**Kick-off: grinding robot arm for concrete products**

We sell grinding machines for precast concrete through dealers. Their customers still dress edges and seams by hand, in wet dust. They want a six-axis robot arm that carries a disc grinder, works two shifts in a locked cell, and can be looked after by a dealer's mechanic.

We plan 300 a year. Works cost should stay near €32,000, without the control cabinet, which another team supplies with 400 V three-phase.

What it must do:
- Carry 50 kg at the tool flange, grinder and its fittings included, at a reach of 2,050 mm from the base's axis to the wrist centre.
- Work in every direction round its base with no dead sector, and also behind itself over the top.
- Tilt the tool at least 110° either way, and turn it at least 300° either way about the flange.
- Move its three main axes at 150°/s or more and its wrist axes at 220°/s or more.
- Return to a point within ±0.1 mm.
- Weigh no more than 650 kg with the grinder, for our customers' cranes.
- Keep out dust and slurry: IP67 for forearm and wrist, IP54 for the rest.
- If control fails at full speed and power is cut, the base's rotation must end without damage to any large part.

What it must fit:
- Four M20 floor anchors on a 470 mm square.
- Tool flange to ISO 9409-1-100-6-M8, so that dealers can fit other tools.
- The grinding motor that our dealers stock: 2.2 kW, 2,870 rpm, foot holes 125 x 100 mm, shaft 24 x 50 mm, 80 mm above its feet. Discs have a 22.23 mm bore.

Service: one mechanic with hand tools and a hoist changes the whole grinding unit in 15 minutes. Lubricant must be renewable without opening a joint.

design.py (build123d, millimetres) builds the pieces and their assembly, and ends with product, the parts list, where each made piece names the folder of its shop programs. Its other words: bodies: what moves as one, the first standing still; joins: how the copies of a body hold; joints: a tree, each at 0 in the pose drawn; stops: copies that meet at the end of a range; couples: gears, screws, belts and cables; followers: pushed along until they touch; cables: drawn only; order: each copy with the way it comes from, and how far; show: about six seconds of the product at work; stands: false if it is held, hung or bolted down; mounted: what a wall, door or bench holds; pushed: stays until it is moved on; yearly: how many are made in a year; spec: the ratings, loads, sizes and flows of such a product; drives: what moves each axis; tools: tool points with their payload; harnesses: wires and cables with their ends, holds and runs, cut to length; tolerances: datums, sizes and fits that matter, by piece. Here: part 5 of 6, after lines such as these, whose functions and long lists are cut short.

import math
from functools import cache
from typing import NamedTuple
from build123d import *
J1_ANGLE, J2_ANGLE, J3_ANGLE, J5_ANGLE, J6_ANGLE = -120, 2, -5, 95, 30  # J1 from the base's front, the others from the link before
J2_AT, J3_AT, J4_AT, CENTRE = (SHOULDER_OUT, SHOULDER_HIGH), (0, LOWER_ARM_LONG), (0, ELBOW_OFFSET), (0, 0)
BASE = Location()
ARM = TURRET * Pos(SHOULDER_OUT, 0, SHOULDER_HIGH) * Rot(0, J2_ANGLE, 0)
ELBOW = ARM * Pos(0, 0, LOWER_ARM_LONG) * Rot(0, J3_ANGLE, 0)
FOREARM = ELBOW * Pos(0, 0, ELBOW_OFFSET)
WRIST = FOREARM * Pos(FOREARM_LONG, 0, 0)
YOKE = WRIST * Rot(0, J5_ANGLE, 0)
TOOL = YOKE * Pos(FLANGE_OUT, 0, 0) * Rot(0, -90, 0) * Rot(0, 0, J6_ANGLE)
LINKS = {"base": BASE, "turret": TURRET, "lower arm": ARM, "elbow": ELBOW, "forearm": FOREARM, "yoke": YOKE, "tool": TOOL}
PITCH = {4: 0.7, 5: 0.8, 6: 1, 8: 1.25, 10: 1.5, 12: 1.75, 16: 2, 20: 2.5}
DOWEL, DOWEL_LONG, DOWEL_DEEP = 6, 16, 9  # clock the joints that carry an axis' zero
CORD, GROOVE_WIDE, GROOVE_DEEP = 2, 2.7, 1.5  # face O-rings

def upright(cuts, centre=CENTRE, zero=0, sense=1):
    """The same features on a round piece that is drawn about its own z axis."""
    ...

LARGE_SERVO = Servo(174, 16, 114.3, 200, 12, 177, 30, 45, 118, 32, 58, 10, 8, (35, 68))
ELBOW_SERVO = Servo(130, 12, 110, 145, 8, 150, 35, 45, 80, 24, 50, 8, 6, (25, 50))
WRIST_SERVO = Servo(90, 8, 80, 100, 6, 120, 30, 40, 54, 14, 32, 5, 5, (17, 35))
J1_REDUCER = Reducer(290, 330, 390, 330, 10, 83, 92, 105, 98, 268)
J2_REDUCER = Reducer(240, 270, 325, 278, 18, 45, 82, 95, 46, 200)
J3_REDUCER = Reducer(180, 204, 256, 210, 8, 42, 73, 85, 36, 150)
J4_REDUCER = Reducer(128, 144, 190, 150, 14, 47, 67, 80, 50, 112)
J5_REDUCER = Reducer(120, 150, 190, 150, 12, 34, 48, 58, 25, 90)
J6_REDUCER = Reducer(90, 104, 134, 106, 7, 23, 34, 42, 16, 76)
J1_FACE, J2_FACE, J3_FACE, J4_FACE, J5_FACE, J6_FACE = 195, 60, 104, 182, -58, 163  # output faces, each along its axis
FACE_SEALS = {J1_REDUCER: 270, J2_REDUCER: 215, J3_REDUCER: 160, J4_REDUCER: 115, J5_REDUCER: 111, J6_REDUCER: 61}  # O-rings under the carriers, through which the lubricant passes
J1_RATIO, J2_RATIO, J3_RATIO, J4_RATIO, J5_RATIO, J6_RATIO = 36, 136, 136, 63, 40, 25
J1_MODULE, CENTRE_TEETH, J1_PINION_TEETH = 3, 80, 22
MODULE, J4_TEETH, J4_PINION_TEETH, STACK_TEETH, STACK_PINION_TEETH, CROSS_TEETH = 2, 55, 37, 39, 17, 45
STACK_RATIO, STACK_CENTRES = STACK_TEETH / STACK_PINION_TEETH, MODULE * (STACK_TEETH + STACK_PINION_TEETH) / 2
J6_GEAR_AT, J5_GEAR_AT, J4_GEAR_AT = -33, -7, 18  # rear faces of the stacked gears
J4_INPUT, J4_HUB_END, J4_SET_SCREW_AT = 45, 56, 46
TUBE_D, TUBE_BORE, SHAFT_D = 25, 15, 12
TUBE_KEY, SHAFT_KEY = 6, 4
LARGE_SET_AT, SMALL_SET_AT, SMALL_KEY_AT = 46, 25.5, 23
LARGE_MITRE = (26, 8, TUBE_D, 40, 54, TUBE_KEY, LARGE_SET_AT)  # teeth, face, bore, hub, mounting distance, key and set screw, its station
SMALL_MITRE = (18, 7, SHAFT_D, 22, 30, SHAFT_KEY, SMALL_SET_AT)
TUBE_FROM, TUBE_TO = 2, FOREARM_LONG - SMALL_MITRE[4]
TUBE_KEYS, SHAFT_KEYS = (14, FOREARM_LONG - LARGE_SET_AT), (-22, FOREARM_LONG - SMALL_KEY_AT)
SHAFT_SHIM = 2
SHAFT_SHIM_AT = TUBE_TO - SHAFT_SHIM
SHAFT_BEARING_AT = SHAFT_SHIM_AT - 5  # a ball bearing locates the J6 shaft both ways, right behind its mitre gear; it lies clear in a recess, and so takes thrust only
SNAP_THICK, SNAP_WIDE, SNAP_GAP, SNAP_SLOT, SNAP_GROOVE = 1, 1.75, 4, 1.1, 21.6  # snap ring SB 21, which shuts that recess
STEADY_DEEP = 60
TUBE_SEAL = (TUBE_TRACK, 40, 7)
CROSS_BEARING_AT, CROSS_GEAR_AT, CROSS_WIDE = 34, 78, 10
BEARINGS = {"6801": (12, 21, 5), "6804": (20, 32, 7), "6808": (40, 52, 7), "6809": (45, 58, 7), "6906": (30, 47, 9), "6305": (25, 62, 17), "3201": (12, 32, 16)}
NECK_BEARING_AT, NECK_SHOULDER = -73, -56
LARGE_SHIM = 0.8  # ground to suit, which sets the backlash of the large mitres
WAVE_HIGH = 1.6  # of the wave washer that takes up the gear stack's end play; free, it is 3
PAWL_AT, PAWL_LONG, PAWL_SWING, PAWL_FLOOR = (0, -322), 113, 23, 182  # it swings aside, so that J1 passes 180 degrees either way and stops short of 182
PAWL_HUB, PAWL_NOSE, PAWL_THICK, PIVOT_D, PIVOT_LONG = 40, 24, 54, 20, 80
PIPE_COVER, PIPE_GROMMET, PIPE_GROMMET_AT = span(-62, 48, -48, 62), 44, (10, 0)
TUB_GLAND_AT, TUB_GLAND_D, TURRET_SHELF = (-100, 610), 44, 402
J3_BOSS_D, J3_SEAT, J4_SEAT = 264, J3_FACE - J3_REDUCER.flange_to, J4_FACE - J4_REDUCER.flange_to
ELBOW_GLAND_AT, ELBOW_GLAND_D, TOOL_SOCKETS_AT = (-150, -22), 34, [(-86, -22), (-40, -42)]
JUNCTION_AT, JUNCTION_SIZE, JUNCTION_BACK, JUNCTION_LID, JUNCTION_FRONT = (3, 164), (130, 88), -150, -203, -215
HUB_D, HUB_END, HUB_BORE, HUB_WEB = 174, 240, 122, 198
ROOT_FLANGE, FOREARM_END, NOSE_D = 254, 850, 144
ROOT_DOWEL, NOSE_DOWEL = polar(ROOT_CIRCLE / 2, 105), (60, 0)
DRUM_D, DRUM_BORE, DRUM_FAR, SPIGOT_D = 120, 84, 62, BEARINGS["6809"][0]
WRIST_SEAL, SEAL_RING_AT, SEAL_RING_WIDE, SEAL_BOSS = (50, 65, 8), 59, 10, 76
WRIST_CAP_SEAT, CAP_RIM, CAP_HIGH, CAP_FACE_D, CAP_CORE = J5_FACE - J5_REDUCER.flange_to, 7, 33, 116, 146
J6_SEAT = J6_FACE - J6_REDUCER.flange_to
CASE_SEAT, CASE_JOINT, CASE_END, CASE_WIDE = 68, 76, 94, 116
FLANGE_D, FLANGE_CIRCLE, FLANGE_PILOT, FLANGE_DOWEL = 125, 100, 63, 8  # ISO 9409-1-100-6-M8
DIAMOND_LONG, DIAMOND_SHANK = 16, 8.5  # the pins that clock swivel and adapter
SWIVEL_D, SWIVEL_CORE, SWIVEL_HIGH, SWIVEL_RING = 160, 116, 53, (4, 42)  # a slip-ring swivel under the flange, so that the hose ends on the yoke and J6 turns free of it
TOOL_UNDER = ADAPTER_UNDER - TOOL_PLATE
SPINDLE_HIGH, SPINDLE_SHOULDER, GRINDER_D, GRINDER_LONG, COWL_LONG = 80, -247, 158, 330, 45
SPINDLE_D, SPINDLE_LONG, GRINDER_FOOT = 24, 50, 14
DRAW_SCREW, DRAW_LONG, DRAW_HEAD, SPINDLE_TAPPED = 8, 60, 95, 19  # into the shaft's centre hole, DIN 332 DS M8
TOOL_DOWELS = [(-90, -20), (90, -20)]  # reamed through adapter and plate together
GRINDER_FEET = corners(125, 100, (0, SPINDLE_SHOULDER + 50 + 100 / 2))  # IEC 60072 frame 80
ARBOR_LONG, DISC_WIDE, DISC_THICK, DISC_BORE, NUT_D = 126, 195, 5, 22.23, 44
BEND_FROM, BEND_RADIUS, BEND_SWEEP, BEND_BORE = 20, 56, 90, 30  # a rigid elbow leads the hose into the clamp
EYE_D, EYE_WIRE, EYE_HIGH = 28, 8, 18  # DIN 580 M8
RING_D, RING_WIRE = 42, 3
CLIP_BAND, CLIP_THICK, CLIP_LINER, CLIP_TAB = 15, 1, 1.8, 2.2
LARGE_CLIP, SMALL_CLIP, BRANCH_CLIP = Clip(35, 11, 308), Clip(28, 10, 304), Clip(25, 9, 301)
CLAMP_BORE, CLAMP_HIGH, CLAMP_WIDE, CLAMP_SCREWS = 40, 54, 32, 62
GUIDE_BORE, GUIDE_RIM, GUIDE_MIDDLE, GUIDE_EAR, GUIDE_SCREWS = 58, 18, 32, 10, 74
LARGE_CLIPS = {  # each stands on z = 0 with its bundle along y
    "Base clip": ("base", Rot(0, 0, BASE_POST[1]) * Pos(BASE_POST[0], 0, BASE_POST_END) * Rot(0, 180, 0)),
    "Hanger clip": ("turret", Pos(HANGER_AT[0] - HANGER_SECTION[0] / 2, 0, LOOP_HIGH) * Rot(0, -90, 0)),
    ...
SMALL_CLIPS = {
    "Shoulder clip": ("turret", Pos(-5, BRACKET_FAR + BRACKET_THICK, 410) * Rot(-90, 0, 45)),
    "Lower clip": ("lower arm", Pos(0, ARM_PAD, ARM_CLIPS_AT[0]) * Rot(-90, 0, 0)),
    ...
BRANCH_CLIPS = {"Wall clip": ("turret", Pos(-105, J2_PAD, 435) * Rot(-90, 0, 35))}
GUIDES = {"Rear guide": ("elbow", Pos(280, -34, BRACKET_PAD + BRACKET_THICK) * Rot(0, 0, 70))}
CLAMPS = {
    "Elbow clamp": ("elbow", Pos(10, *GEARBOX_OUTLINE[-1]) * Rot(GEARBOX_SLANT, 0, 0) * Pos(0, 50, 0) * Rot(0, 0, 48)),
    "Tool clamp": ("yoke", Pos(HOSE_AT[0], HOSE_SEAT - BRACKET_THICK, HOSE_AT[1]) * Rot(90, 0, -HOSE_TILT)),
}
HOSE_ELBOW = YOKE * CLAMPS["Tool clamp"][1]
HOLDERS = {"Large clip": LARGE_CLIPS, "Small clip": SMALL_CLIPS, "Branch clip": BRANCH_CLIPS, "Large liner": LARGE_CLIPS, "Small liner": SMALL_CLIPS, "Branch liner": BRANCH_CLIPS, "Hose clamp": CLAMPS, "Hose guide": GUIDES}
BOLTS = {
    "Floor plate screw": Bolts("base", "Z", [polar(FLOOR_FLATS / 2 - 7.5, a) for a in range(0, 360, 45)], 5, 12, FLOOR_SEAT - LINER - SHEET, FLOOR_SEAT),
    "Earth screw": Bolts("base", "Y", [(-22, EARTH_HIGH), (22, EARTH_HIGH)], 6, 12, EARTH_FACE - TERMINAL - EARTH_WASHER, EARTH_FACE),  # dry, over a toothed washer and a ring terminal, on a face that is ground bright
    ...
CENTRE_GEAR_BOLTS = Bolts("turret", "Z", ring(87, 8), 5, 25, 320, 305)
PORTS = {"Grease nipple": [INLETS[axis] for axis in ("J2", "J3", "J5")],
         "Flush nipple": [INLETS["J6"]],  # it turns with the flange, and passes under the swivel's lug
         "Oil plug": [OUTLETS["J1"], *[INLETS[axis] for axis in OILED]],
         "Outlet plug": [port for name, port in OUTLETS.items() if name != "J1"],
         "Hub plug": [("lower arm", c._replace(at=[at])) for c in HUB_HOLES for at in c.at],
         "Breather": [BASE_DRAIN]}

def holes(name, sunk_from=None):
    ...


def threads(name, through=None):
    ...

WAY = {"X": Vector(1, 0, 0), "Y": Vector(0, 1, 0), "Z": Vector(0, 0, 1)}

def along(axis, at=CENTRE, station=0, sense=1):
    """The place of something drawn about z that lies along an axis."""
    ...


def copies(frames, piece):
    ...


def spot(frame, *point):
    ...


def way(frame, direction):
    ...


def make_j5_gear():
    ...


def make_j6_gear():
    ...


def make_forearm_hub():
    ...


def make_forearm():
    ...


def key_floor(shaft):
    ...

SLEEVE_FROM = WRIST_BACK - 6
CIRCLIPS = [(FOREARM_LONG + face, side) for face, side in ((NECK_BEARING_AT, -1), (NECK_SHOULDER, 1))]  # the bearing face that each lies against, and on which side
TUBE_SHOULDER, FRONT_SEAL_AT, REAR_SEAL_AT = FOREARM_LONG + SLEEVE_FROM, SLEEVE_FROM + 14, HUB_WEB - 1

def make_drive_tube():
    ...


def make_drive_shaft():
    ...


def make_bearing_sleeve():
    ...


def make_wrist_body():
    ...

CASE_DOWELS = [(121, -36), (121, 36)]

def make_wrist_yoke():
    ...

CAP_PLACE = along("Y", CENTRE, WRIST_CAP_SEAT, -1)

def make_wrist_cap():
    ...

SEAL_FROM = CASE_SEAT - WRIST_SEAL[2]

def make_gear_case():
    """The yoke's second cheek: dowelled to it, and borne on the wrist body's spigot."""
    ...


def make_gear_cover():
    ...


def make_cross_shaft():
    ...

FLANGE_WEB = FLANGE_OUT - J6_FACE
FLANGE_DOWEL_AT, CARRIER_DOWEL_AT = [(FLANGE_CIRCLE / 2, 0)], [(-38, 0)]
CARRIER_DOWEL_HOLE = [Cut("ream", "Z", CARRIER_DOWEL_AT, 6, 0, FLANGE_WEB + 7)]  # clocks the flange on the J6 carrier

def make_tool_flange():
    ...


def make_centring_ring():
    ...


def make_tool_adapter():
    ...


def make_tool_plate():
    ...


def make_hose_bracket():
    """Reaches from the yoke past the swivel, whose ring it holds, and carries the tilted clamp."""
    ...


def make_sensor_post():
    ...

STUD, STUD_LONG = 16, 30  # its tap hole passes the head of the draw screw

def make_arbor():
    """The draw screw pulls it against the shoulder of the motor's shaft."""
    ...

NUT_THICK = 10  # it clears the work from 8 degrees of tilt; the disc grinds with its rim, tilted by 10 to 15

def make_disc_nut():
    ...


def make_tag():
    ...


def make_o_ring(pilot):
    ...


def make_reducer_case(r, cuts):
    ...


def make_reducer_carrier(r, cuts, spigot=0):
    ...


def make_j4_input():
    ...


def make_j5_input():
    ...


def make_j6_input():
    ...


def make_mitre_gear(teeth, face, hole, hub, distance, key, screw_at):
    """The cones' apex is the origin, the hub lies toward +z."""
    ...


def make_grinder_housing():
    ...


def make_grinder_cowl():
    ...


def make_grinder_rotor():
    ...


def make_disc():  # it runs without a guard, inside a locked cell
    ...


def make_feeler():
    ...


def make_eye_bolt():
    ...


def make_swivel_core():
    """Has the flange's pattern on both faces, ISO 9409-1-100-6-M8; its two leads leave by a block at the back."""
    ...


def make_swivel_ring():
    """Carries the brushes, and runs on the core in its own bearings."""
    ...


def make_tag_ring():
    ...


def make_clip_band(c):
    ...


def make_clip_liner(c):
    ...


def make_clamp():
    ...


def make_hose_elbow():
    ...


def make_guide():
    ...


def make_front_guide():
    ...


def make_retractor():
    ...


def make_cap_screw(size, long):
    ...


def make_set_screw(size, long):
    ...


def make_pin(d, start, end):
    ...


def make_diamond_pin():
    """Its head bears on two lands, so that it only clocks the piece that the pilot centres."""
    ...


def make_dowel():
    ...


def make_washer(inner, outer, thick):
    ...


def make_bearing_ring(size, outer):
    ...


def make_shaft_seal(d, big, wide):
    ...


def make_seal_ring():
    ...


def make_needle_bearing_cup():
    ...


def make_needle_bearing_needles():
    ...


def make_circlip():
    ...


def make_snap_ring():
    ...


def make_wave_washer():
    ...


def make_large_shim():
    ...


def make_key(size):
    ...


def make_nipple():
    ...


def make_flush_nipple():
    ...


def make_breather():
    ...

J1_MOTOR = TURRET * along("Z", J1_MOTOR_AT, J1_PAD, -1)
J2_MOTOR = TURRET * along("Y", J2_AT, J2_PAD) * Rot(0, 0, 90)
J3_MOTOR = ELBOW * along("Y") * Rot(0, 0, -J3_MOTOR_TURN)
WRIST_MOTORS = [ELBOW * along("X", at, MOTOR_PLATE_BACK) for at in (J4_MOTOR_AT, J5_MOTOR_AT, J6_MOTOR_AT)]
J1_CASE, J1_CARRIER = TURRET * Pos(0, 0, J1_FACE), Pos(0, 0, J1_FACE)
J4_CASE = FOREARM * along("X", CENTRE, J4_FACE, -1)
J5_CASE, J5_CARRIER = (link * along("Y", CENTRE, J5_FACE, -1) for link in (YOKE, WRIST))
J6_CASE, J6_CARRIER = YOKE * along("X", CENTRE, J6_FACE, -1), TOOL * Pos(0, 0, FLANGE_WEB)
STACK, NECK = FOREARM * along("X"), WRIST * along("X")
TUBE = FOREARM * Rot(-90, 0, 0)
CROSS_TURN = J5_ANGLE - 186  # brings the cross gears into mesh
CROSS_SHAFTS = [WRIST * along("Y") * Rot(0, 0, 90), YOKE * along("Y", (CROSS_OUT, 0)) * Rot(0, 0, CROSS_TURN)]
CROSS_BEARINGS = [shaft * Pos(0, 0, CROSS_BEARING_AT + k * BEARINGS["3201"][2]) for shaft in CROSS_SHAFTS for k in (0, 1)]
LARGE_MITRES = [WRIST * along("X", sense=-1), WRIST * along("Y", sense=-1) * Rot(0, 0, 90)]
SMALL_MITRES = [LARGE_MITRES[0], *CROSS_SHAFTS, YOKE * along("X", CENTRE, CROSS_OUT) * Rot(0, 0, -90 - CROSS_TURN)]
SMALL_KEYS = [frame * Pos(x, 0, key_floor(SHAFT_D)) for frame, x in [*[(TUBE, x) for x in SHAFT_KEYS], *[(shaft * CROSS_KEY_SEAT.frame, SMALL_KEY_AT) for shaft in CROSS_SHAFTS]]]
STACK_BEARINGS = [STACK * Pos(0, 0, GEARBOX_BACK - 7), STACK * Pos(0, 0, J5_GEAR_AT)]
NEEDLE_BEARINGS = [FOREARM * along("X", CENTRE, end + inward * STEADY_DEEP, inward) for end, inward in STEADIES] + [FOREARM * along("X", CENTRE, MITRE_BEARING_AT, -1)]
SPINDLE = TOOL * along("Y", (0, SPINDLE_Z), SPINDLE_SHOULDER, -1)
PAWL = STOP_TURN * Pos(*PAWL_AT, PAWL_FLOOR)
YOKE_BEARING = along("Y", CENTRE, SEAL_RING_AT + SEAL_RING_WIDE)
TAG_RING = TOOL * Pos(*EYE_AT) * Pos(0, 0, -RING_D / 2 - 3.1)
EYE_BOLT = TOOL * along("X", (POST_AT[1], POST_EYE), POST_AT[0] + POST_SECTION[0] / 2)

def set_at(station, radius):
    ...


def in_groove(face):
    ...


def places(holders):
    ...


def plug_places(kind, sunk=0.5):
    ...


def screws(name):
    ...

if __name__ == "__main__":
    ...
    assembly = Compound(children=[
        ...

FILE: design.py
        STACK * Rot(0, 0, 90) * set_at(J4_SET_SCREW_AT, J4_INPUT / 2 + 10) * make_set_screw(6, 10),  # J4 set screw-1
        STACK * make_j5_gear(),  # J5 gear-1
        STACK * make_j6_gear(),  # J6 gear-1
        STACK_BEARINGS[0] * Pos(0, 0, -WAVE_HIGH) * make_wave_washer(),  # Wave washer-1
        *copies(STACK_BEARINGS, make_bearing_ring("6804", True)),  # J6 gear bearing outer
        *copies(STACK_BEARINGS, make_bearing_ring("6804", False)),  # J6 gear bearing inner
        STACK * Pos(0, 0, J4_GEAR_AT) * make_bearing_ring("6808", True),  # J5 gear bearing outer-1
        STACK * Pos(0, 0, J4_GEAR_AT) * make_bearing_ring("6808", False),  # J5 gear bearing inner-1
        J4_CASE * make_reducer_case(J4_REDUCER, upright(holes("J4 case screw"), J4_AT, J4_FACE, -1)),  # J4 reducer case-1
        J4_CASE * make_reducer_carrier(J4_REDUCER, upright(threads("J4 carrier screw"), CENTRE, J4_FACE, -1)),  # J4 reducer carrier-1
        J4_CASE * Rot(0, 0, -90) * make_j4_input(),  # J4 reducer input-1
        J4_CASE * in_groove(J4_REDUCER.flange_to) * make_o_ring(J4_REDUCER.pilot),  # J4 O ring-1
        J4_CASE * in_groove(GROOVE_DEEP) * make_o_ring(FACE_SEALS[J4_REDUCER]),  # J4 face O ring-1
        STACK * make_forearm_hub(),  # Forearm hub-1
        FOREARM * make_forearm(),  # Forearm-1
        *[FOREARM * along("X", at, joint - DOWEL_LONG / 2) * make_dowel() for at, joint in ((ROOT_DOWEL, HUB_END), (NOSE_DOWEL, FOREARM_END))],  # Forearm dowel
        TUBE * make_drive_tube(),  # Drive tube-1
        *copies([TUBE * Pos(x, 0, key_floor(TUBE_D)) for x in TUBE_KEYS], make_key(TUBE_KEY)),  # Tube key
        *copies([FOREARM * along("X", CENTRE, REAR_SEAL_AT, -1), NECK * Pos(0, 0, FRONT_SEAL_AT)], make_shaft_seal(*TUBE_SEAL)),  # Tube seal
        TUBE * make_drive_shaft(),  # Drive shaft-1
        *copies(SMALL_KEYS, make_key(SHAFT_KEY)),  # Shaft key
        *copies([FOREARM * along("X", CENTRE, face, side) for face, side in CIRCLIPS], make_circlip()),  # Circlip
        *copies(NEEDLE_BEARINGS, make_needle_bearing_cup()),  # Needle bearing cup
        *copies(NEEDLE_BEARINGS, make_needle_bearing_needles()),  # Needle bearing needles
        STACK * Pos(0, 0, SHAFT_BEARING_AT) * make_bearing_ring("6801", True),  # Shaft bearing outer-1
        STACK * Pos(0, 0, SHAFT_BEARING_AT) * make_bearing_ring("6801", False),  # Shaft bearing inner-1
        STACK * Pos(0, 0, SHAFT_SHIM_AT) * make_snap_ring(),  # Snap ring-1
        STACK * Pos(0, 0, SHAFT_SHIM_AT) * make_washer(12.1, 15, SHAFT_SHIM),  # Shaft shim-1
        WRIST * make_wrist_body(),  # Wrist body-1
        NECK * make_bearing_sleeve(),  # Bearing sleeve-1
        NECK * Pos(0, 0, NECK_BEARING_AT) * make_bearing_ring("6305", True),  # Neck bearing outer-1
        NECK * Pos(0, 0, NECK_BEARING_AT) * make_bearing_ring("6305", False),  # Neck bearing inner-1
        NECK * Pos(0, 0, SLEEVE_FROM) * make_bearing_ring("6906", True),  # Sleeve bearing outer-1
        NECK * Pos(0, 0, SLEEVE_FROM) * make_bearing_ring("6906", False),  # Sleeve bearing inner-1
        *copies(LARGE_MITRES, make_mitre_gear(*LARGE_MITRE)),  # Large mitre gear
        *copies([m * Pos(0, 0, LARGE_MITRE[4]) for m in LARGE_MITRES], make_large_shim()),  # Large shim
        *[m * set_at(LARGE_SET_AT, TUBE_D / 2 + 6) * make_set_screw(6, 6) for m in LARGE_MITRES],  # Large mitre screw
        *copies(SMALL_MITRES, make_mitre_gear(*SMALL_MITRE)),  # Small mitre gear
        *[m * set_at(SMALL_SET_AT, SHAFT_D / 2 + 5) * make_set_screw(4, 5) for m in SMALL_MITRES],  # Small mitre screw
        *copies(CROSS_SHAFTS, make_cross_shaft()),  # Cross shaft
        *[s * Pos(0, 0, SMALL_MITRE[4]) * make_washer(12.1, 17, CROSS_BEARING_AT - SMALL_MITRE[4]) for s in CROSS_SHAFTS],  # Mitre shim
        *copies(CROSS_BEARINGS, make_bearing_ring("3201", True)),  # Cross bearing outer
        *copies(CROSS_BEARINGS, make_bearing_ring("3201", False)),  # Cross bearing inner
        J5_CASE * make_reducer_case(J5_REDUCER, upright(holes("J5 case screw"), CENTRE, J5_FACE, -1)),  # J5 reducer case-1
        J5_CARRIER * make_reducer_carrier(J5_REDUCER, upright(holes("J5 carrier screw"), CENTRE, J5_FACE, -1), DRUM_BORE),  # J5 reducer carrier-1
        J5_CARRIER * Rot(0, 0, 90) * make_j5_input(),  # J5 reducer input-1
        J5_CASE * in_groove(J5_REDUCER.flange_to) * make_o_ring(J5_REDUCER.pilot),  # J5 O ring-1
        J5_CARRIER * in_groove(GROOVE_DEEP) * make_o_ring(FACE_SEALS[J5_REDUCER]),  # J5 face O ring-1
        YOKE * make_wrist_yoke(),  # Wrist yoke-1
        YOKE * CAP_PLACE * make_wrist_cap(),  # Wrist cap-1
        YOKE * make_gear_case(),  # Gear case-1
        YOKE * along("Y", CENTRE, SEAL_FROM) * make_shaft_seal(*WRIST_SEAL),  # Wrist seal-1
        WRIST * along("Y", CENTRE, SEAL_RING_AT) * make_seal_ring(),  # Seal ring-1
        YOKE * YOKE_BEARING * make_bearing_ring("6809", True),  # Yoke bearing outer-1
        WRIST * YOKE_BEARING * make_bearing_ring("6809", False),  # Yoke bearing inner-1
        YOKE * make_gear_cover(),  # Gear cover-1
        J6_CASE * make_reducer_case(J6_REDUCER, upright(holes("J6 case screw", J6_FACE - J6_REDUCER.flange_from), CENTRE, J6_FACE, -1)),  # J6 reducer case-1
        J6_CARRIER * make_reducer_carrier(J6_REDUCER, upright(threads("J6 carrier screw") + CARRIER_DOWEL_HOLE, zero=FLANGE_WEB)),  # J6 reducer carrier-1
        J6_CASE * Rot(0, 0, 90 + CROSS_TURN) * make_j6_input(),  # J6 reducer input-1
        J6_CASE * in_groove(J6_REDUCER.flange_to) * make_o_ring(J6_REDUCER.pilot),  # J6 O ring-1
        J6_CARRIER * in_groove(GROOVE_DEEP) * make_o_ring(FACE_SEALS[J6_REDUCER]),  # J6 face O ring-1
        TOOL * make_tool_flange(),  # Tool flange-1
        TOOL * make_swivel_core(),  # Swivel core-1
        YOKE * make_swivel_ring(),  # Swivel ring-1
        TOOL * Pos(0, 0, -SWIVEL_HIGH) * make_centring_ring(),  # Centring ring-1
        *[TOOL * Pos(*FLANGE_DOWEL_AT[0], face - DIAMOND_SHANK) * make_diamond_pin() for face in (-SWIVEL_HIGH, 0)],  # Flange dowel
        TOOL * Pos(*CARRIER_DOWEL_AT[0], FLANGE_WEB - 7) * make_pin(6, 0, 14),  # Carrier dowel-1
        *[YOKE * along("Y", at, CASE_SEAT - 7) * make_pin(6, 0, 14) for at in CASE_DOWELS],  # Case dowel
        TOOL * make_tool_adapter(),  # Tool adapter-1
        TOOL * make_tool_plate(),  # Tool plate-1
        *[TOOL * Pos(*at, TOOL_UNDER) * make_pin(FLANGE_DOWEL, 0, 20) for at in TOOL_DOWELS],  # Tool dowel
        TOOL * make_sensor_post(),  # Sensor post-1
        YOKE * make_hose_bracket(),  # Hose bracket-1
        TOOL * make_feeler(),  # Feeler switch-1
        SPINDLE * make_grinder_housing(),  # Grinder housing-1
        SPINDLE * make_grinder_cowl(),  # Grinder cowl-1
        SPINDLE * make_grinder_rotor(),  # Grinder rotor-1
        SPINDLE * make_arbor(),  # Arbor-1
        SPINDLE * Pos(0, 0, DRAW_HEAD) * make_cap_screw(DRAW_SCREW, DRAW_LONG),  # Arbor screw-1
        SPINDLE * Pos(0, 0, ARBOR_LONG + DISC_THICK + NUT_THICK) * make_set_screw(STUD, STUD_LONG),  # Arbor stud-1
        SPINDLE * Pos(0, 0, ARBOR_LONG) * make_disc(),  # Grinding disc-1
        SPINDLE * Pos(0, 0, ARBOR_LONG + DISC_THICK) * Rot(0, 0, 30) * make_disc_nut(),  # Disc nut-1
        TAG_RING * Rot(0, 0, 60) * Rot(90, 0, 0) * make_tag_ring(),  # Tag ring-1
        EYE_BOLT * make_eye_bolt(),  # Eye bolt-1
        EYE_BOLT * Pos(0, -RING_D / 2 - 7.9, EYE_HIGH + 0.5) * Rot(0, 30, 0) * make_tag_ring(),  # Tag ring-2
        TAG_RING * Pos(0, 0, -RING_D / 2 - 2.9) * make_tag(),  # Tag-1
        *copies(places(LARGE_CLIPS), make_clip_band(LARGE_CLIP)),  # Large clip
        *copies(places(LARGE_CLIPS), make_clip_liner(LARGE_CLIP)),  # Large liner
        *copies(places(SMALL_CLIPS), make_clip_band(SMALL_CLIP)),  # Small clip
        *copies(places(SMALL_CLIPS), make_clip_liner(SMALL_CLIP)),  # Small liner
        *copies(places(BRANCH_CLIPS), make_clip_band(BRANCH_CLIP)),  # Branch clip
        *copies(places(BRANCH_CLIPS), make_clip_liner(BRANCH_CLIP)),  # Branch liner
        *copies(places(CLAMPS), make_clamp()),  # Hose clamp
        HOSE_ELBOW * make_hose_elbow(),  # Hose elbow-1
        *copies(places(GUIDES), make_guide()),  # Hose guide
        ELBOW * make_front_guide(),  # Front guide-1
        ELBOW * make_retractor(),  # Hose retractor-1
        *copies(plug_places("Grease nipple", 0), make_nipple()),  # Grease nipple
        *copies(plug_places("Flush nipple", 0), make_flush_nipple()),  # Flush nipple
        *copies(plug_places("Oil plug"), make_set_screw(12, 12)),  # Oil plug
        *copies(plug_places("Outlet plug"), make_set_screw(8, 8)),  # Outlet plug
        *copies(plug_places("Hub plug"), make_set_screw(8, 8)),  # Hub plug
        *copies(plug_places("Breather", 0), make_breather()),  # Breather
        *screws("Floor plate screw"),  # Floor plate screw
        *screws("Earth screw"),  # Earth screw
        *screws("Pipe screw"),  # Pipe screw
        *screws("J1 carrier screw"),  # J1 carrier screw
        *screws("Connector plate screw"),  # Connector plate screw
        *screws("Socket screw"),  # Socket screw
        *screws("Battery box screw"),  # Battery box screw
        *screws("Guard screw"),  # Guard screw
        *screws("J1 case screw"),  # J1 case screw
        *screws("Crush tube screw"),  # Crush tube screw
        *screws("J1 motor screw"),  # J1 motor screw
        *screws("J2 motor screw"),  # J2 motor screw
        *screws("J2 case screw"),  # J2 case screw
        *screws("Tub screw"),  # Tub screw
        *screws("Hood screw"),  # Hood screw
        *screws("Turret bracket screw"),  # Turret bracket screw
        *screws("J2 carrier screw"),  # J2 carrier screw
        *screws("J3 carrier screw"),  # J3 carrier screw
        *screws("Lower cap screw"),  # Lower cap screw
        *screws("Upper cap screw"),  # Upper cap screw
        *screws("Duct screw"),  # Duct screw
        *screws("J3 case screw"),  # J3 case screw
        *screws("J3 motor screw"),  # J3 motor screw
        *screws("J4 case screw"),  # J4 case screw
        *screws("Motor plate screw"),  # Motor plate screw
        *screws("Wrist motor screw"),  # Wrist motor screw
        *screws("Elbow cover screw"),  # Elbow cover screw
        *screws("Lid screw"),  # Lid screw
        *screws("Tool socket screw"),  # Tool socket screw
        *screws("Elbow bracket screw"),  # Elbow bracket screw
        *screws("Junction bracket screw"),  # Junction bracket screw
        *screws("Junction box screw"),  # Junction box screw
        *screws("Junction lid screw"),  # Junction lid screw
        *screws("J4 carrier screw"),  # J4 carrier screw
        *screws("Forearm screw"),  # Forearm screw
        *screws("Wrist screw"),  # Wrist screw
        *screws("J5 carrier screw"),  # J5 carrier screw
        *screws("J5 case screw"),  # J5 case screw
        *screws("J6 case screw"),  # J6 case screw
        *screws("Gear case screw"),  # Gear case screw
        *screws("Gear cover screw"),  # Gear cover screw
        *screws("J6 carrier screw"),  # J6 carrier screw
        *screws("Tool plate screw"),  # Tool plate screw
        *screws("Post screw"),  # Post screw
        *screws("Feeler screw"),  # Feeler screw
        *screws("Base clip screw"),  # Base clip screw
        *screws("Turret clip screw"),  # Turret clip screw
        *screws("Shoulder clip screw"),  # Shoulder clip screw
        *screws("Lower clip screw"),  # Lower clip screw
        *screws("Upper clip screw"),  # Upper clip screw
        *screws("Elbow clip screw"),  # Elbow clip screw
        *screws("Foot clip screw"),  # Foot clip screw
        *screws("Tub clip screw"),  # Tub clip screw
        *screws("Top clip screw"),  # Top clip screw
        *screws("Plate clip screw"),  # Plate clip screw
        *screws("Wall clip screw"),  # Wall clip screw
        *screws("Hose bracket screw"),  # Hose bracket screw
        *screws("Swivel screw"),  # Swivel screw
        *screws("Elbow clamp screw"),  # Elbow clamp screw
        *screws("Rear guide screw"),  # Rear guide screw
        *screws("Front guide screw"),  # Front guide screw
        *screws("Retractor screw"),  # Retractor screw
        *screws("Tool clamp screw"),  # Tool clamp screw
        *screws("Plate earth screw"),  # Plate earth screw
        *screws("Sensor socket screw"),  # Sensor socket screw
        *screws("Zero block screw"),  # Zero block screw
        *screws("Pipe cover screw"),  # Pipe cover screw
        *screws("Hanger screw"),  # Hanger screw
        *screws("Hanger clip screw"),  # Hanger clip screw
        *screws("Hood foot screw"),  # Hood foot screw
        *screws("Hatch screw"),  # Hatch screw
        *screws("Adapter screw"),  # Adapter screw
        *screws("Grinder screw"),  # Grinder screw
    ])


# ---------------------------------------------------------------- parts list
YELLOW, GREY, DARK, BLACK = "#f2c414 paint", "#8d887c paint", "#3a3b3e paint", "black paint"
IRON, CAST_ALU, ALU, STEEL, ALLOY_STEEL, GEAR_STEEL = "cast iron", "aluminium A356", "aluminium 6061-T6", "mild steel S235", "alloy steel 42CrMo4", "case-hardening steel 16MnCr5"
MADE = {
    (IRON, GREY): ["Base"],
    ("ductile iron", YELLOW): ["Turret", "Lower arm"],
    (CAST_ALU, YELLOW): ["Shoulder tub", "Shoulder hood", "Elbow housing", "Elbow cover", "Forearm", "Wrist body", "Wrist yoke", "Forearm hub", "Gear case", "Gear cover"],
    (ALU, YELLOW): ["Motor plate"],
    (CAST_ALU, DARK): ["Wrist cap"],
    (ALU, "aluminium"): ["Tool adapter", "Tool plate", "Sensor post", "Bearing sleeve", "Centring ring", "Tag"],
    (STEEL, YELLOW): ["Lower cap", "Upper cap", "Cable duct", "Elbow lid", "Hatch", "Zero block", "Pipe cover", "Turret bracket"],
    (STEEL, "blackened steel"): ["Loop hanger"],
    ("structural steel S355", "blackened steel"): ["Crush tube"],
    (ALLOY_STEEL, "blackened steel"): ["Stop pawl"],
    (ALLOY_STEEL, "steel"): ["Drive tube"],
    (STEEL, DARK): ["Connector plate", "Junction bracket", "Hose bracket"],
    (STEEL, GREY): ["Floor plate", "Guard", "Elbow bracket"],
    (GEAR_STEEL, "steel"): ["Centre gear", "J1 pinion", "J4 pinion", "J5 pinion", "J6 pinion", "J4 gear", "J5 gear", "J6 gear", "Cross shaft"],
    ("hardened shaft steel", "steel"): ["Drive shaft"],
    ("steel C45", "blackened steel"): ["Cable pipe", "Tool flange", "Arbor"],
    ("steel C45", "zinc steel"): ["Disc nut"],
    ("rubber NBR", "black rubber"): ["Lid gasket", "Pipe gasket"],
    ("foam", "black rubber"): ["Connector gasket", "Tub gasket"],
    ("acetal (POM)", "white plastic"): ["Floor liner"],
}


def bought(name, material, finish, grams, tapped=()):
    return {"bought": name, "material": material, "finish": finish, "grams": grams, **({"threads": list(tapped)} if tapped else {})}


def thread(size, start, end, male=False):
    return {"male": male, "d": size, "pitch": PITCH[size], "from": list(start), "to": list(end)}


def listed(cuts):
    return [thread(c.d, (*at, c.mouth), (*at, c.floor)) for c in cuts for at in c.at]


def servo_pieces(prefix, m, rating, grams):
    name = f"AC servo motor {rating}, flange {m.square}, with shaft seal, 24 V spring brake and absolute encoder"
    return {f"{prefix} motor stator": bought(name, "steel", BLACK, 0.68 * grams),
            f"{prefix} motor rotor": bought(name, "steel", "steel", 0.22 * grams, [thread(m.end_screw, (0, 0, m.shaft_long), (0, 0, m.shaft_long - 3 * m.end_screw))]),
            f"{prefix} motor bearing": bought(name, "bearing steel", "steel", 30 + m.shaft),
            f"{prefix} motor brake": bought(name, "steel", BLACK, 0.08 * grams),
            f"{prefix} motor encoder": bought(name, "PA6-GF30", "#c0281e plastic", 0.015 * grams),
            f"{prefix} O ring": o_ring_piece(m.pilot)}


def o_ring_piece(pilot):
    return bought(f"O-ring {round(pilot + 2)} x {CORD}, NBR 70", "rubber NBR", "black rubber", round(pilot / 80, 1))


def reducer_pieces(axis, r, rating, grams, case=(), carrier=(), shaft=()):
    name = f"cycloidal reducer with main bearings and lip seal, {rating}"
    return {f"{axis} reducer case": bought(name, "steel", "blackened steel", grams[0], listed(case)),
            f"{axis} reducer carrier": bought(name, "steel", "steel", grams[1], listed(carrier)),
            f"{axis} reducer input": bought(name, "steel", "steel", grams[2], listed(shaft)),
            f"{axis} O ring": o_ring_piece(r.pilot),
            f"{axis} face O ring": o_ring_piece(FACE_SEALS[r])}


def bearing_pieces(name, size, grams, seals="-2RS"):
    kind = "double-row angular" if size == "3201" else "deep groove"
    return {f"{name} {side}": bought(f"{kind} ball bearing {size}{seals}, " + " x ".join(map(str, BEARINGS[size])), "bearing steel", "steel", grams / 2) for side in ("outer", "inner")}


def clip_pieces(prefix, c, grams):
    name = f"rubber-lined retaining clip DIN 3016-1, {c.d} x {CLIP_BAND}, long legs, M6"
    return {f"{prefix} clip": bought(name, "zinc steel", "zinc steel", 0.8 * grams), f"{prefix} liner": bought(name, "rubber", "black rubber", 0.2 * grams)}


GRINDER = "three-phase foot motor, frame 80 with long housing and a 24 shaft, 2.2 kW, 2870 rpm, 400 V 4.6 A, IP55, with tapped feet and an M23 socket"
SWIVEL = "slip-ring swivel for robot flanges ISO 9409-1-100, four rings of 500 V 10 A and two of 24 V 2 A, 120 rpm, IP67, with its own bearings, terminals and two leads"
NEEDLE_BEARING = "drawn cup needle bearing HK1214-2RS, 12 x 16 x 14, sealed and greased for life"
POWER_PLUG = "heavy-duty connector 24 B, six modules: three of 4 poles 40 A and three of 8 poles 16 A, 400 V, leading earth contact on its frame, gasketed bulkhead housing with hood"
SIGNAL_PLUG = "heavy-duty connector 16 B, 40 poles of 10 A, 250 V, leading earth contact, gasketed bulkhead housing with hood"
BATTERY_HOLDER = "panel battery holder 4 x AA, 6 V, with resettable fuse 0.2 A and brass inserts for its lid"
JUNCTION = "junction box 130 x 88 x 65, IP66, with a parted terminal strip for 500 V and four glands"
PIECES = {
    **{name: {"folder": name.lower().replace(" ", "_"), "material": material, "finish": finish} for (material, finish), names in MADE.items() for name in names},
    **servo_pieces("Large", LARGE_SERVO, "5.5 kW, 30 N m at standstill, 4000 rpm at most, 400 V 18 A", 29000),
    **servo_pieces("Elbow", ELBOW_SERVO, "2.5 kW, 12 N m at standstill, 4000 rpm at most, 400 V 7.5 A", 13000),
    **servo_pieces("Wrist", WRIST_SERVO, "1 kW, 4 N m at standstill, 4000 rpm at most, 400 V 2.5 A", 5000),
    **reducer_pieces("J1", J1_REDUCER, f"hollow, {J1_RATIO} to 1, 2450 N m", (24000, 36700, 1300), case=upright(threads("J1 case screw"), zero=J1_FACE), shaft=upright(CENTRE_GEAR_BOLTS.threads(), zero=J1_FACE)),
    **reducer_pieces("J2", J2_REDUCER, f"{J2_RATIO} to 1, 3100 N m", (11500, 28000, 450), carrier=upright(threads("J2 carrier screw"), CENTRE, J2_FACE, -1)),
    **reducer_pieces("J3", J3_REDUCER, f"{J3_RATIO} to 1, 1600 N m", (7700, 14000, 250), carrier=upright(threads("J3 carrier screw"), J3_AT, J3_FACE, -1)),
    **reducer_pieces("J4", J4_REDUCER, f"hollow, {J4_RATIO} to 1, 400 N m", (3700, 5400, 900), carrier=upright(threads("J4 carrier screw"), CENTRE, J4_FACE, -1)),
    **reducer_pieces("J5", J5_REDUCER, f"{J5_RATIO} to 1, 400 N m", (3200, 4000, 340)),
    **reducer_pieces("J6", J6_REDUCER, f"{J6_RATIO} to 1, 190 N m", (1050, 1850, 80), carrier=upright(threads("J6 carrier screw"), zero=FLANGE_WEB)),
    **bearing_pieces("J6 gear bearing", "6804", 18, "-2RS C3"), **bearing_pieces("J5 gear bearing", "6808", 32, "-2RS C3"), **bearing_pieces("Neck bearing", "6305", 230, ", open"),
    **bearing_pieces("Sleeve bearing", "6906", 46), **bearing_pieces("Cross bearing", "3201", 58, ", open"), **bearing_pieces("Shaft bearing", "6801", 6, ", open"), **bearing_pieces("Yoke bearing", "6809", 40, ", open"),
    "Large mitre gear": bought("hardened mitre gear, module 2, 26 teeth, bore 25 with keyway", "steel", "steel", 220, [thread(6, (0, LARGE_MITRE[3] / 2, LARGE_SET_AT), (0, TUBE_D / 2, LARGE_SET_AT))]),
    "Small mitre gear": bought("hardened mitre gear, module 2, 18 teeth, bore 12 with keyway", "steel", "steel", 55, [thread(4, (0, SMALL_MITRE[3] / 2, SMALL_SET_AT), (0, SHAFT_D / 2, SMALL_SET_AT))]),
    "Mitre shim": bought("ground spacer ring 12 x 17 x 4", "steel", "steel", 4),
    "Needle bearing cup": bought(NEEDLE_BEARING, "case-hardened sheet steel", "bright steel", 3),
    "Needle bearing needles": bought(NEEDLE_BEARING, "bearing steel 100Cr6 needles in a steel cage", "bright steel", 3),
    "Shaft shim": bought("ground spacer ring 12 x 15 x 2", "steel", "steel", 1),
    "Large shim": bought(f"notched shim ring 25 x 35 x {LARGE_SHIM}", "steel", "steel", 3),
    "Circlip": bought("shaft circlip DIN 471 25 x 1.2, groove 23.9 x 1.3", "spring steel", "blackened spring steel", 1.8),
    "Snap ring": bought(f"bore snap ring SB 21, without lugs, {SNAP_WIDE} x {SNAP_THICK}, groove {SNAP_GROOVE} x {SNAP_SLOT}", "spring steel", "blackened spring steel", 0.8),
    "Wave washer": {**bought("wave spring washer for bearings, 31.6 x 26.4 x 0.4, 50 N", "spring steel", "bright steel", 0.7), "flexible": True},
    "Seal ring": bought("inner ring 45 x 50 x 10, 60 HRC, plunge-ground as a seal track", "bearing steel", "steel", 28),
    "Earth washer": bought("toothed lock washer DIN 6798 A, 6.4 x 11 x 0.7", "zinc steel", "zinc steel", 0.4),
    "Pivot screw": bought(f"shoulder screw {PIVOT_D} x {PIVOT_LONG}, M16, ISO 7379, 12.9", "steel", "blackened steel", 305, [thread(16, (0, 0, -22), (0, 0, 0), True)]),
    "Tube key": bought("parallel key DIN6885-3 A, low form, 6 x 4 x 16, steel C45", "steel C45", "steel", 3),
    "Shaft key": bought("parallel key DIN6885 A 4 x 4 x 12, steel C45", "steel C45", "steel", 2),
    "Pipe seal": bought("rotary shaft seal 70 x 90 x 10, type AS, nbr", "rubber", "black rubber", 50),
    "Tube seal": bought("rotary shaft seal 28 x 40 x 7, type A, nbr", "rubber", "black rubber", 10),
    "Wrist seal": bought("rotary shaft seal 50 x 65 x 8, type AS, nbr", "rubber", "black rubber", 24),
    "Buffer": bought("rubber buffer 54 x 22 with stud M10", "rubber", "grey rubber", 90, [thread(10, (0, 0, -12), (0, 0, 0), True)]),
    "Small buffer": bought("rubber buffer 30 x 12 with stud M8", "rubber", "black rubber", 22, [thread(8, (0, 0, -12), (0, 0, 0), True)]),
    "Hose retractor": bought("spring reel 64 x 20, 40 N, with 400 mm of steel wire, end stop and hose strap", "PA6 and spring steel", "black plastic", 140),
    "Grease nipple": bought("straight cone-head lubricator, thread M6 x 5.5", "zinc steel", "zinc steel", 3, [thread(6, (0, 0, -5.5), (0, 0, 0), True)]),

    "Flush nipple": bought("flush-type lubricator DIN 3405 A, thread M6 x 6", "zinc steel", "zinc steel", 2, [thread(6, (0, 0, -6), (0, 0, 0), True)]),
    "Breather": bought("breather and drain plug with sintered filter, thread M8 x 7", "brass", "brass", 7, [thread(8, (0, 0, -7), (0, 0, 0), True)]),
    "Power socket": bought(POWER_PLUG, "aluminium", "grey paint", 340), "Power hood": bought(POWER_PLUG, "aluminium", "grey paint", 480),
    "Signal socket": bought(SIGNAL_PLUG, "aluminium", "grey paint", 260), "Signal hood": bought(SIGNAL_PLUG, "aluminium", "grey paint", 380),
    "Battery box": bought(BATTERY_HOLDER, "ABS", "black plastic", 80, [thread(4, (0, y, 4), (0, y, 0)) for y in (-34, 34)]),
    "Battery lid": bought("lid of the panel battery holder", "ABS", "black plastic", 35),
    "Cell": {"bought": "CELL AA"},
    "Junction box": bought(JUNCTION, "PC", "#b9b8ae plastic", 190, [thread(4, (x, JUNCTION_LID, z), (x, JUNCTION_LID + 9.5, z)) for x, z in BOLTS["Junction lid screw"].at]),
    "Junction lid": bought("lid of the junction box 130 x 88", "PC", "#b9b8ae plastic", 60),
    "Tool socket": bought("circular flange socket with plug, size 22, 6 poles, coded, 500 V 10 A", "zinc", "black paint", 90),
    "Pipe grommet": bought(f"slit rubber grommet for a hole of {PIPE_GROMMET}, wall 5, bore {LARGE_CLIP.d}", "rubber", "black rubber", 12),
    "Tub gland": bought(f"slit push-in multi-cable gland, IP65, for a hole of {TUB_GLAND_D}, wall 5, four ways of 5 to 13", "rubber", "black rubber", 24),
    "Elbow gland": bought(f"slit push-in multi-cable gland, IP65, for a hole of {ELBOW_GLAND_D}, wall 5, four ways of 4 to 10", "rubber", "black rubber", 16),
    **clip_pieces("Large", LARGE_CLIP, 23), **clip_pieces("Small", SMALL_CLIP, 20), **clip_pieces("Branch", BRANCH_CLIP, 17),
    "Hose clamp": bought(f"two-shell conduit clamp, bore {CLAMP_BORE}", "PA6", "black plastic", 95),
    "Hose elbow": bought(f"curved conduit fitting, {BEND_SWEEP} degrees, for corrugated conduit 25, spigot {CLAMP_BORE}", "PA6", "black plastic", 80),
    "Hose guide": bought(f"conduit guide ring with foot, bore {GUIDE_BORE}", "PA6", "black plastic", 80),
    "Front guide": bought(f"conduit guide ring on an arm, bore {GUIDE_BORE}", "aluminium", "black anodised", 210),
    "Grinder housing": bought(GRINDER, "aluminium", "#8f8c80 paint", 10000, [thread(8, (x, SPINDLE_HIGH, SPINDLE_SHOULDER - y), (x, SPINDLE_HIGH - GRINDER_FOOT, SPINDLE_SHOULDER - y)) for x, y in GRINDER_FEET]),
    "Grinder cowl": bought(GRINDER, "mild steel", DARK, 450),
    "Grinder rotor": bought(GRINDER, "steel C45", "steel", 4600, [thread(DRAW_SCREW, (0, 0, SPINDLE_LONG), (0, 0, SPINDLE_LONG - SPINDLE_TAPPED))]),
    "Grinding disc": bought(f"diamond grinding disc for concrete {DISC_WIDE} x {DISC_BORE}, 6600 rpm", "steel", "#55565a paint", 1200),
    "Feeler switch": bought("limit switch with roller lever and M12 socket, 24 V 1 A, IP67", "zinc", DARK, 110),
    "Tag ring": bought(f"wire ring {RING_D} x {RING_WIRE}", "stainless steel 304", "steel", 7),
    "Eye bolt": bought("eye bolt DIN 580 M8", "steel", "zinc steel", 50, [thread(8, (0, 0, -13), (0, 0, 0), True)]),
    "Swivel core": bought(SWIVEL, "aluminium", DARK, 1600),
    "Swivel ring": bought(SWIVEL, "aluminium", DARK, 900, [thread(c.d, *[tuple(along(c.axis, c.at[0], y).position) for y in (c.mouth, c.floor)]) for c in threads("Swivel screw")]),
    "Arbor stud": {"bought": f"ISO4026 M{STUD}x{STUD_LONG}", "finish": "blackened steel"}, "Arbor screw": {"bought": f"ISO4762 M{DRAW_SCREW}x{DRAW_LONG}"}, "Outlet plug": {"bought": "ISO4026 M8x8"}, "Hub plug": {"bought": "ISO4026 M8x8"}, "Oil plug": {"bought": "ISO4026 M12x12"},
    "J1 end washer": bought("shaft end washer 8.4 x 42 x 3", "steel", "steel", 31),
    "Pinion washer": bought("shaft end washer 5.3 x 18 x 1.5", "steel", "steel", 3),
    "Flange dowel": bought("diamond locating pin 8 x 16, hardened", "steel", "steel", 5),
    "Plate dowel": {"bought": "ISO2338 6x16"}, "Tool dowel": {"bought": "ISO2338 8x20"}, "Case dowel": {"bought": "ISO2338 6x14"}, "Carrier dowel": {"bought": "ISO2338 6x14"},
    **{name: {"bought": f"ISO2338 {DOWEL}x{DOWEL_LONG}"} for name in ("Zero dowel", "Forearm dowel")},
    "J4 set screw": {"bought": "ISO4026 M6x10"},
    "Large mitre screw": {"bought": "ISO4026 M6x6"}, "Small mitre screw": {"bought": "ISO4026 M4x5"},
    "J1 end screw": {"bought": "ISO7380 M8x20"}, "J2 end screw": {"bought": "ISO4762 M8x25"}, "J3 end screw": {"bought": "ISO4762 M6x20"},
    "Pinion screw": {"bought": "ISO4762 M5x12"}, "Centre gear screw": {"bought": "ISO4762 M5x25"}, "Battery lid screw": {"bought": "ISO4762 M4x14"},
    **{name: {"bought": f"ISO4762 M{b.size}x{b.long}", "finish": "blackened steel"} for name, b in BOLTS.items()},
}


# ---------------------------------------------------------------- bodies, joints and gearing
def one(*names):
    return [f"{name}-1" for name in names]


def some(name, *numbers):
    return [f"{name}-{n}" for n in numbers]


def every(name, count=None):
    return some(name, *range(1, (count or len(BOLTS[name].at)) + 1))


def motor_case(prefix, n):
    return [f"{prefix} motor {part}-{n}" for part in ("stator", "brake", "encoder")]


def motor_core(prefix, n):
    return [f"{prefix} motor rotor-{n}", *some(f"{prefix} motor bearing", 2 * n - 1, 2 * n)]


def fittings(link):
    kinds = [(kind, table.values()) for kind, table in HOLDERS.items()] + list(PORTS.items())
    return [c for name, b in BOLTS.items() if b.link == link for c in every(name)] + [f"{kind}-{k + 1}" for kind, all_of in kinds for k, (on, _) in enumerate(all_of) if on == link]


BODIES = {
    "base": one("Base"),
    "J1 pawl": one("Stop pawl"),
    "turret": [*one("Turret", "J1 reducer case", "J1 O ring", "Pipe seal", "Zero block", "Pipe cover", "Pipe grommet", "Loop hanger", "Tub gasket", "J2 reducer case", "J2 O ring", "Shoulder tub", "Shoulder hood", "Tub gland", "Turret bracket"),
               *motor_case("Large", 1), *motor_case("Large", 2), *every("Large O ring", 2), *every("Buffer", 2), *every("Zero dowel", 2), *fittings("turret")],
    "lower arm": [*one("Lower arm", "J2 reducer carrier", "J3 reducer carrier", "J2 face O ring", "J3 face O ring", "Lower cap", "Upper cap", "Cable duct"), *every("Small buffer", 2), *fittings("lower arm")],
    "elbow": [*one("Elbow housing", "J3 reducer case", "J3 O ring", "Elbow O ring", "Elbow cover", "Lid gasket", "Elbow lid", "Elbow gland", "Hatch", "Elbow bracket", "Front guide", "Hose retractor", "Junction bracket", "Junction box", "Junction lid",
                   "Motor plate", "Wave washer", "J6 gear bearing outer", "J4 reducer case", "J4 O ring"), *every("Tool socket", 2),
              *motor_case("Elbow", 1), *[c for n in (1, 2, 3) for c in motor_case("Wrist", n)], *every("Wrist O ring", 3), *every("Plate dowel", 2), *fittings("elbow")],
    "forearm": [*one("Forearm", "Forearm hub", "J4 reducer carrier", "Wrist body", "Bearing sleeve", "Neck bearing outer", "Sleeve bearing outer", "J5 reducer carrier", "J4 face O ring", "J5 face O ring", "Seal ring", "Yoke bearing inner"),
                *every("Forearm dowel", 2), *every("Tube seal", 2), *some("Cross bearing outer", 1, 2), *fittings("forearm")],
    "yoke": [*one("Wrist yoke", "J5 reducer case", "J5 O ring", "Wrist cap", "Gear case", "Wrist seal", "Yoke bearing outer", "Gear cover", "J6 reducer case", "J6 O ring", "Hose bracket", "Hose elbow", "Swivel ring"),
             *every("Case dowel", 2), *some("Cross bearing outer", 3, 4), *fittings("yoke")],
    "tool": [*one("Tool flange", "J6 reducer carrier", "J6 face O ring", "Swivel core", "Centring ring", "Carrier dowel", "Tool adapter", "Tool plate", "Sensor post", "Eye bolt", "Feeler switch", "Grinder housing", "Grinder cowl", "Tag"),
             *every("Tag ring", 2), *every("Flange dowel", 2), *every("Tool dowel", 2), *fittings("tool")],
    "spindle": one("Grinder rotor", "Arbor", "Arbor screw", "Arbor stud", "Grinding disc", "Disc nut"),
    "J1 centre": [*one("J1 reducer input", "Centre gear"), *every("Centre gear screw", 8)],
    "J1 rotor": [*motor_core("Large", 1), *one("J1 pinion", "J1 end washer", "J1 end screw")],
    "J2 rotor": [*motor_core("Large", 2), *one("J2 reducer input", "J2 end screw")],
    "J3 rotor": [*motor_core("Elbow", 1), *one("J3 reducer input", "J3 end screw")],
    "J4 input": one("J4 reducer input", "J4 gear", "J4 set screw", "J5 gear bearing outer"),
    "J4 rotor": [*motor_core("Wrist", 1), *one("J4 pinion", "Pinion washer", "Pinion screw")],
    "J5 input": ["J5 reducer input-1", "Large mitre gear-2", "Large mitre screw-2", "Large shim-2"],
    "J5 tube": [*one("Drive tube", "Large mitre gear", "Large mitre screw", "Neck bearing inner", "Sleeve bearing inner", "J5 gear", "J5 gear bearing inner", "Needle bearing needles", "Shaft bearing outer", "Snap ring", "Large shim"),
                "J6 gear bearing outer-2", "Needle bearing needles-3", *every("Tube key", 2), *every("Circlip", 2), *every("Needle bearing cup", 3)],
    "J5 rotor share of J4": ["Wrist motor bearing-3"],
    "J5 rotor": ["Wrist motor rotor-2", "Wrist motor bearing-4", "J5 pinion-1", "Pinion washer-2", "Pinion screw-2"],
    "J6 input": ["J6 reducer input-1", "Small mitre gear-4", "Small mitre screw-4"],
    "J6 outer cross shaft": ["Cross shaft-2", "Small mitre gear-3", "Small mitre screw-3", "Shaft key-4", "Mitre shim-2", *some("Cross bearing inner", 3, 4)],
    "J6 inner cross shaft": ["Cross shaft-1", "Small mitre gear-2", "Small mitre screw-2", "Shaft key-3", "Mitre shim-1", *some("Cross bearing inner", 1, 2)],
    "J6 shaft share of J5": ["Needle bearing needles-2"],
    "J6 shaft": [*one("Drive shaft", "Small mitre gear", "Small mitre screw", "Shaft shim", "Shaft bearing inner", "J6 gear"), *every("Shaft key", 2), *every("J6 gear bearing inner", 2)],
    "J6 rotor share of J4": ["Wrist motor bearing-5"],
    "J6 rotor share of J5": ["Wrist motor bearing-6"],
    "J6 rotor": ["Wrist motor rotor-3", "J6 pinion-1", "Pinion washer-3", "Pinion screw-3"],
}


# Every axis keeps its whole range with the grinder on: the swivel takes J6, and the hose follows J4 and J5 by drawing on its reserve.
# As on any arm, the controller's interference check keeps the tool off the forearm and its hose, and the lower arm off the connector box.
def hinge(name, on, frame, axis, moves=None, limits=None, drawn_at=0):
    ranges = {"range": [end - drawn_at for end in limits]} if limits else {}
    return {"name": name, "type": "hinge", "on": on, "moves": moves or name, "at": spot(frame, 0, 0, 0), "axis": way(frame, WAY[axis]), **ranges}


JOINTS = [
    hinge("J1", "base", J1_CARRIER * Pos(0, 0, 45), "Z", "turret", (-180, 180), J1_ANGLE),
    hinge("J2", "turret", ARM, "Y", "lower arm", (-90, 135), J2_ANGLE),
    hinge("J3", "lower arm", ELBOW * Pos(0, J3_SEAT, 0), "Y", "elbow", (-190, 80), J3_ANGLE),
    hinge("J4", "elbow", FOREARM * Pos(J4_SEAT, 0, 0), "X", "forearm", (-360, 360)),
    hinge("J5", "forearm", WRIST, "Y", "yoke", (-125, 125), J5_ANGLE),
    hinge("J6", "yoke", YOKE * Pos(J6_SEAT, 0, 0), "X", "tool", (-360, 360), -J6_ANGLE),
    hinge("spindle", "tool", SPINDLE, "Z"),
    {**hinge("J1 pawl", "base", PAWL, "Z", limits=(-PAWL_SWING, PAWL_SWING)), "holds_by": "load"},
    hinge("J1 centre", "turret", J1_CARRIER * Pos(0, 0, 80), "Z"),
    hinge("J1 rotor", "turret", J1_MOTOR, "Z"),
    hinge("J2 rotor", "turret", J2_MOTOR, "Z"),
    hinge("J3 rotor", "elbow", J3_MOTOR, "Z"),
    hinge("J4 input", "elbow", FOREARM * Pos(J4_SEAT, 0, 0), "X"),
    hinge("J4 rotor", "elbow", WRIST_MOTORS[0], "Z"),
    hinge("J5 input", "yoke", WRIST * Pos(0, WRIST_CAP_SEAT, 0), "Y"),
    hinge("J5 tube", "forearm", WRIST * Pos(NECK_BEARING_AT, 0, 0), "X"),
    hinge("J6 input", "yoke", YOKE * Pos(J6_SEAT, 0, 0), "X"),
    hinge("J6 outer cross shaft", "yoke", CROSS_BEARINGS[3], "Z"),
    hinge("J6 inner cross shaft", "yoke", CROSS_BEARINGS[1], "Z"),
    # The wrist axes are coupled: an inner shaft and its rotor turn by the sum of several axes. Each has one hinge only; the shares are listed as hinges on its bearings
    hinge("J5 rotor share of J4", "elbow", WRIST_MOTORS[1], "Z"),
    hinge("J5 rotor", "J5 rotor share of J4", WRIST_MOTORS[1], "Z"),
    hinge("J6 shaft share of J5", "forearm", FOREARM * Pos(TUBE_TO - STEADY_DEEP, 0, 0), "X"),
    hinge("J6 shaft", "J6 shaft share of J5", FOREARM * Pos(TUBE_TO - STEADY_DEEP, 0, 0), "X"),
    hinge("J6 rotor share of J4", "elbow", WRIST_MOTORS[2], "Z"),
    hinge("J6 rotor share of J5", "J6 rotor share of J4", WRIST_MOTORS[2], "Z"),
    hinge("J6 rotor", "J6 rotor share of J5", WRIST_MOTORS[2], "Z"),
]


def reduces(follows, axis, ratio):
    return {"follows": follows, "drive": axis, "ratio": ratio, "between": one(f"{axis} reducer input", f"{axis} reducer carrier"), "unit": True}


def meshes(follows, drive, ratio, *between):
    return {"follows": follows, "drive": drive, "ratio": ratio, "between": list(between)}


COUPLES = [
    reduces("J1 centre", "J1", -J1_RATIO), reduces("J2 rotor", "J2", J2_RATIO), reduces("J3 rotor", "J3", -J3_RATIO),
    reduces("J4 input", "J4", J4_RATIO), reduces("J5 input", "J5", -J5_RATIO - 1), reduces("J6 input", "J6", J6_RATIO),
    meshes("J1 rotor", "J1 centre", CENTRE_TEETH / J1_PINION_TEETH, "J1 pinion-1", "Centre gear-1"),
    meshes("J4 rotor", "J4 input", -J4_TEETH / J4_PINION_TEETH, "J4 pinion-1", "J4 gear-1"),
    meshes("J5 tube", "J5 input", -J5_RATIO / (J5_RATIO + 1), "Large mitre gear-1", "Large mitre gear-2"),  # 1 to 1, with the input counted from the yoke
    meshes("J5 rotor", "J5 tube", -STACK_RATIO, "J5 pinion-1", "J5 gear-1"),
    meshes("J5 rotor share of J4", "J4", -STACK_RATIO, "J5 pinion-1", "J5 gear-1"),
    meshes("J6 outer cross shaft", "J6 input", -1, "Small mitre gear-3", "Small mitre gear-4"),
    meshes("J6 inner cross shaft", "J6 outer cross shaft", -1, "Cross shaft-1", "Cross shaft-2"),
    meshes("J6 shaft", "J6 inner cross shaft", 1, "Small mitre gear-1", "Small mitre gear-2"),
    meshes("J6 shaft share of J5", "J5", 1, "Small mitre gear-1", "Small mitre gear-2"),
    meshes("J6 rotor", "J6 shaft", -STACK_RATIO, "J6 pinion-1", "J6 gear-1"),
    meshes("J6 rotor share of J5", "J6 shaft share of J5", -STACK_RATIO, "J6 pinion-1", "J6 gear-1"),
    meshes("J6 rotor share of J4", "J4", -STACK_RATIO, "J6 pinion-1", "J6 gear-1"),
]

PRESSED = [  # seals, glands, dowels, keys and rings on plain shafts are drawn at nominal size; their grip lies in their tolerances
    ("Tub gland-1", "Shoulder tub-1"), ("Elbow gland-1", "Elbow cover-1"), ("Pipe seal-1", "Turret-1"), ("Wrist seal-1", "Gear case-1"), ("Flange dowel-1", "Tool adapter-1"), ("Flange dowel-2", "Swivel core-1"), ("Carrier dowel-1", "J6 reducer carrier-1"),
    *[(c, on) for name, on in (("Zero dowel", "Turret-1"), ("Forearm dowel", "Forearm-1"), ("Plate dowel", "Elbow housing-1"), ("Case dowel", "Wrist yoke-1"), ("Tool dowel", "Tool plate-1"), ("J6 gear bearing inner", "J6 gear-1")) for c in every(name, 2)],
    ("J5 gear bearing inner-1", "J5 gear-1"), ("Neck bearing inner-1", "Drive tube-1"), ("Sleeve bearing inner-1", "Drive tube-1"), *[(c, "Drive tube-1") for c in every("Needle bearing cup", 3)],
    ("Tube seal-1", "Forearm hub-1"), ("Tube seal-2", "Bearing sleeve-1"), *[(f"Cross bearing inner-{n}", f"Cross shaft-{(n + 1) // 2}") for n in (1, 2, 3, 4)],
    *[(c, "Drive tube-1") for c in every("Tube key", 2)], *zip(every("Shaft key", 4), one("Drive shaft") * 2 + every("Cross shaft", 2)),
]
BONDED = [  # rings with retaining compound, where warm aluminium would let go of a pressed ring or a thin wall would pinch it
    *zip(every("Cross bearing outer", 4), one("Wrist body") * 2 + one("Wrist yoke") * 2), ("Seal ring-1", "Wrist body-1"), ("Yoke bearing inner-1", "Wrist body-1"),
    ("Shaft bearing inner-1", "Drive shaft-1"),
]


# ---------------------------------------------------------------- order of assembly
def put(names, frame=BASE, side="+Z", travel=120):
    return {"put": [names] if isinstance(names, str) else names, "from": way(frame, WAY[side[1]] * (1 if side[0] == "+" else -1)), "travel": travel}


def led(name, frame, *moves):
    return {"put": [name], "path": [way(frame, move) for move in moves]}


def fasten(name, *numbers):
    b = BOLTS[name]
    return put(some(name, *numbers) or every(name), LINKS[b.link] * b.frame, "-+"[b.up > 0] + b.axis, b.long + 10)


def one_by_one(name, travel):
    return [{**fasten(name, n + 1), "travel": travel} for n in range(len(BOLTS[name].at))]


def group(name, first, *rest):
    return {"group": name, "steps": [{"put": [first] if isinstance(first, str) else first}, *rest]}


def bearing(name, n=1):
    return [f"{name} outer-{n}", f"{name} inner-{n}"]


def reducer_group(axis, case, *rest, parts=("case", "carrier", "input")):
    return group(f"{axis} reducer", one(*[f"{axis} reducer {part}" for part in parts]), put(f"{axis} O ring-1", case), put(f"{axis} face O ring-1", case, "-Z"), *rest)


def motor_group(axis, prefix, n, frame, *on_shaft):
    return group(f"{axis} motor", motor_case(prefix, n) + motor_core(prefix, n), *[put(c, frame) for c in (f"{prefix} O ring-{n}", *on_shaft)])
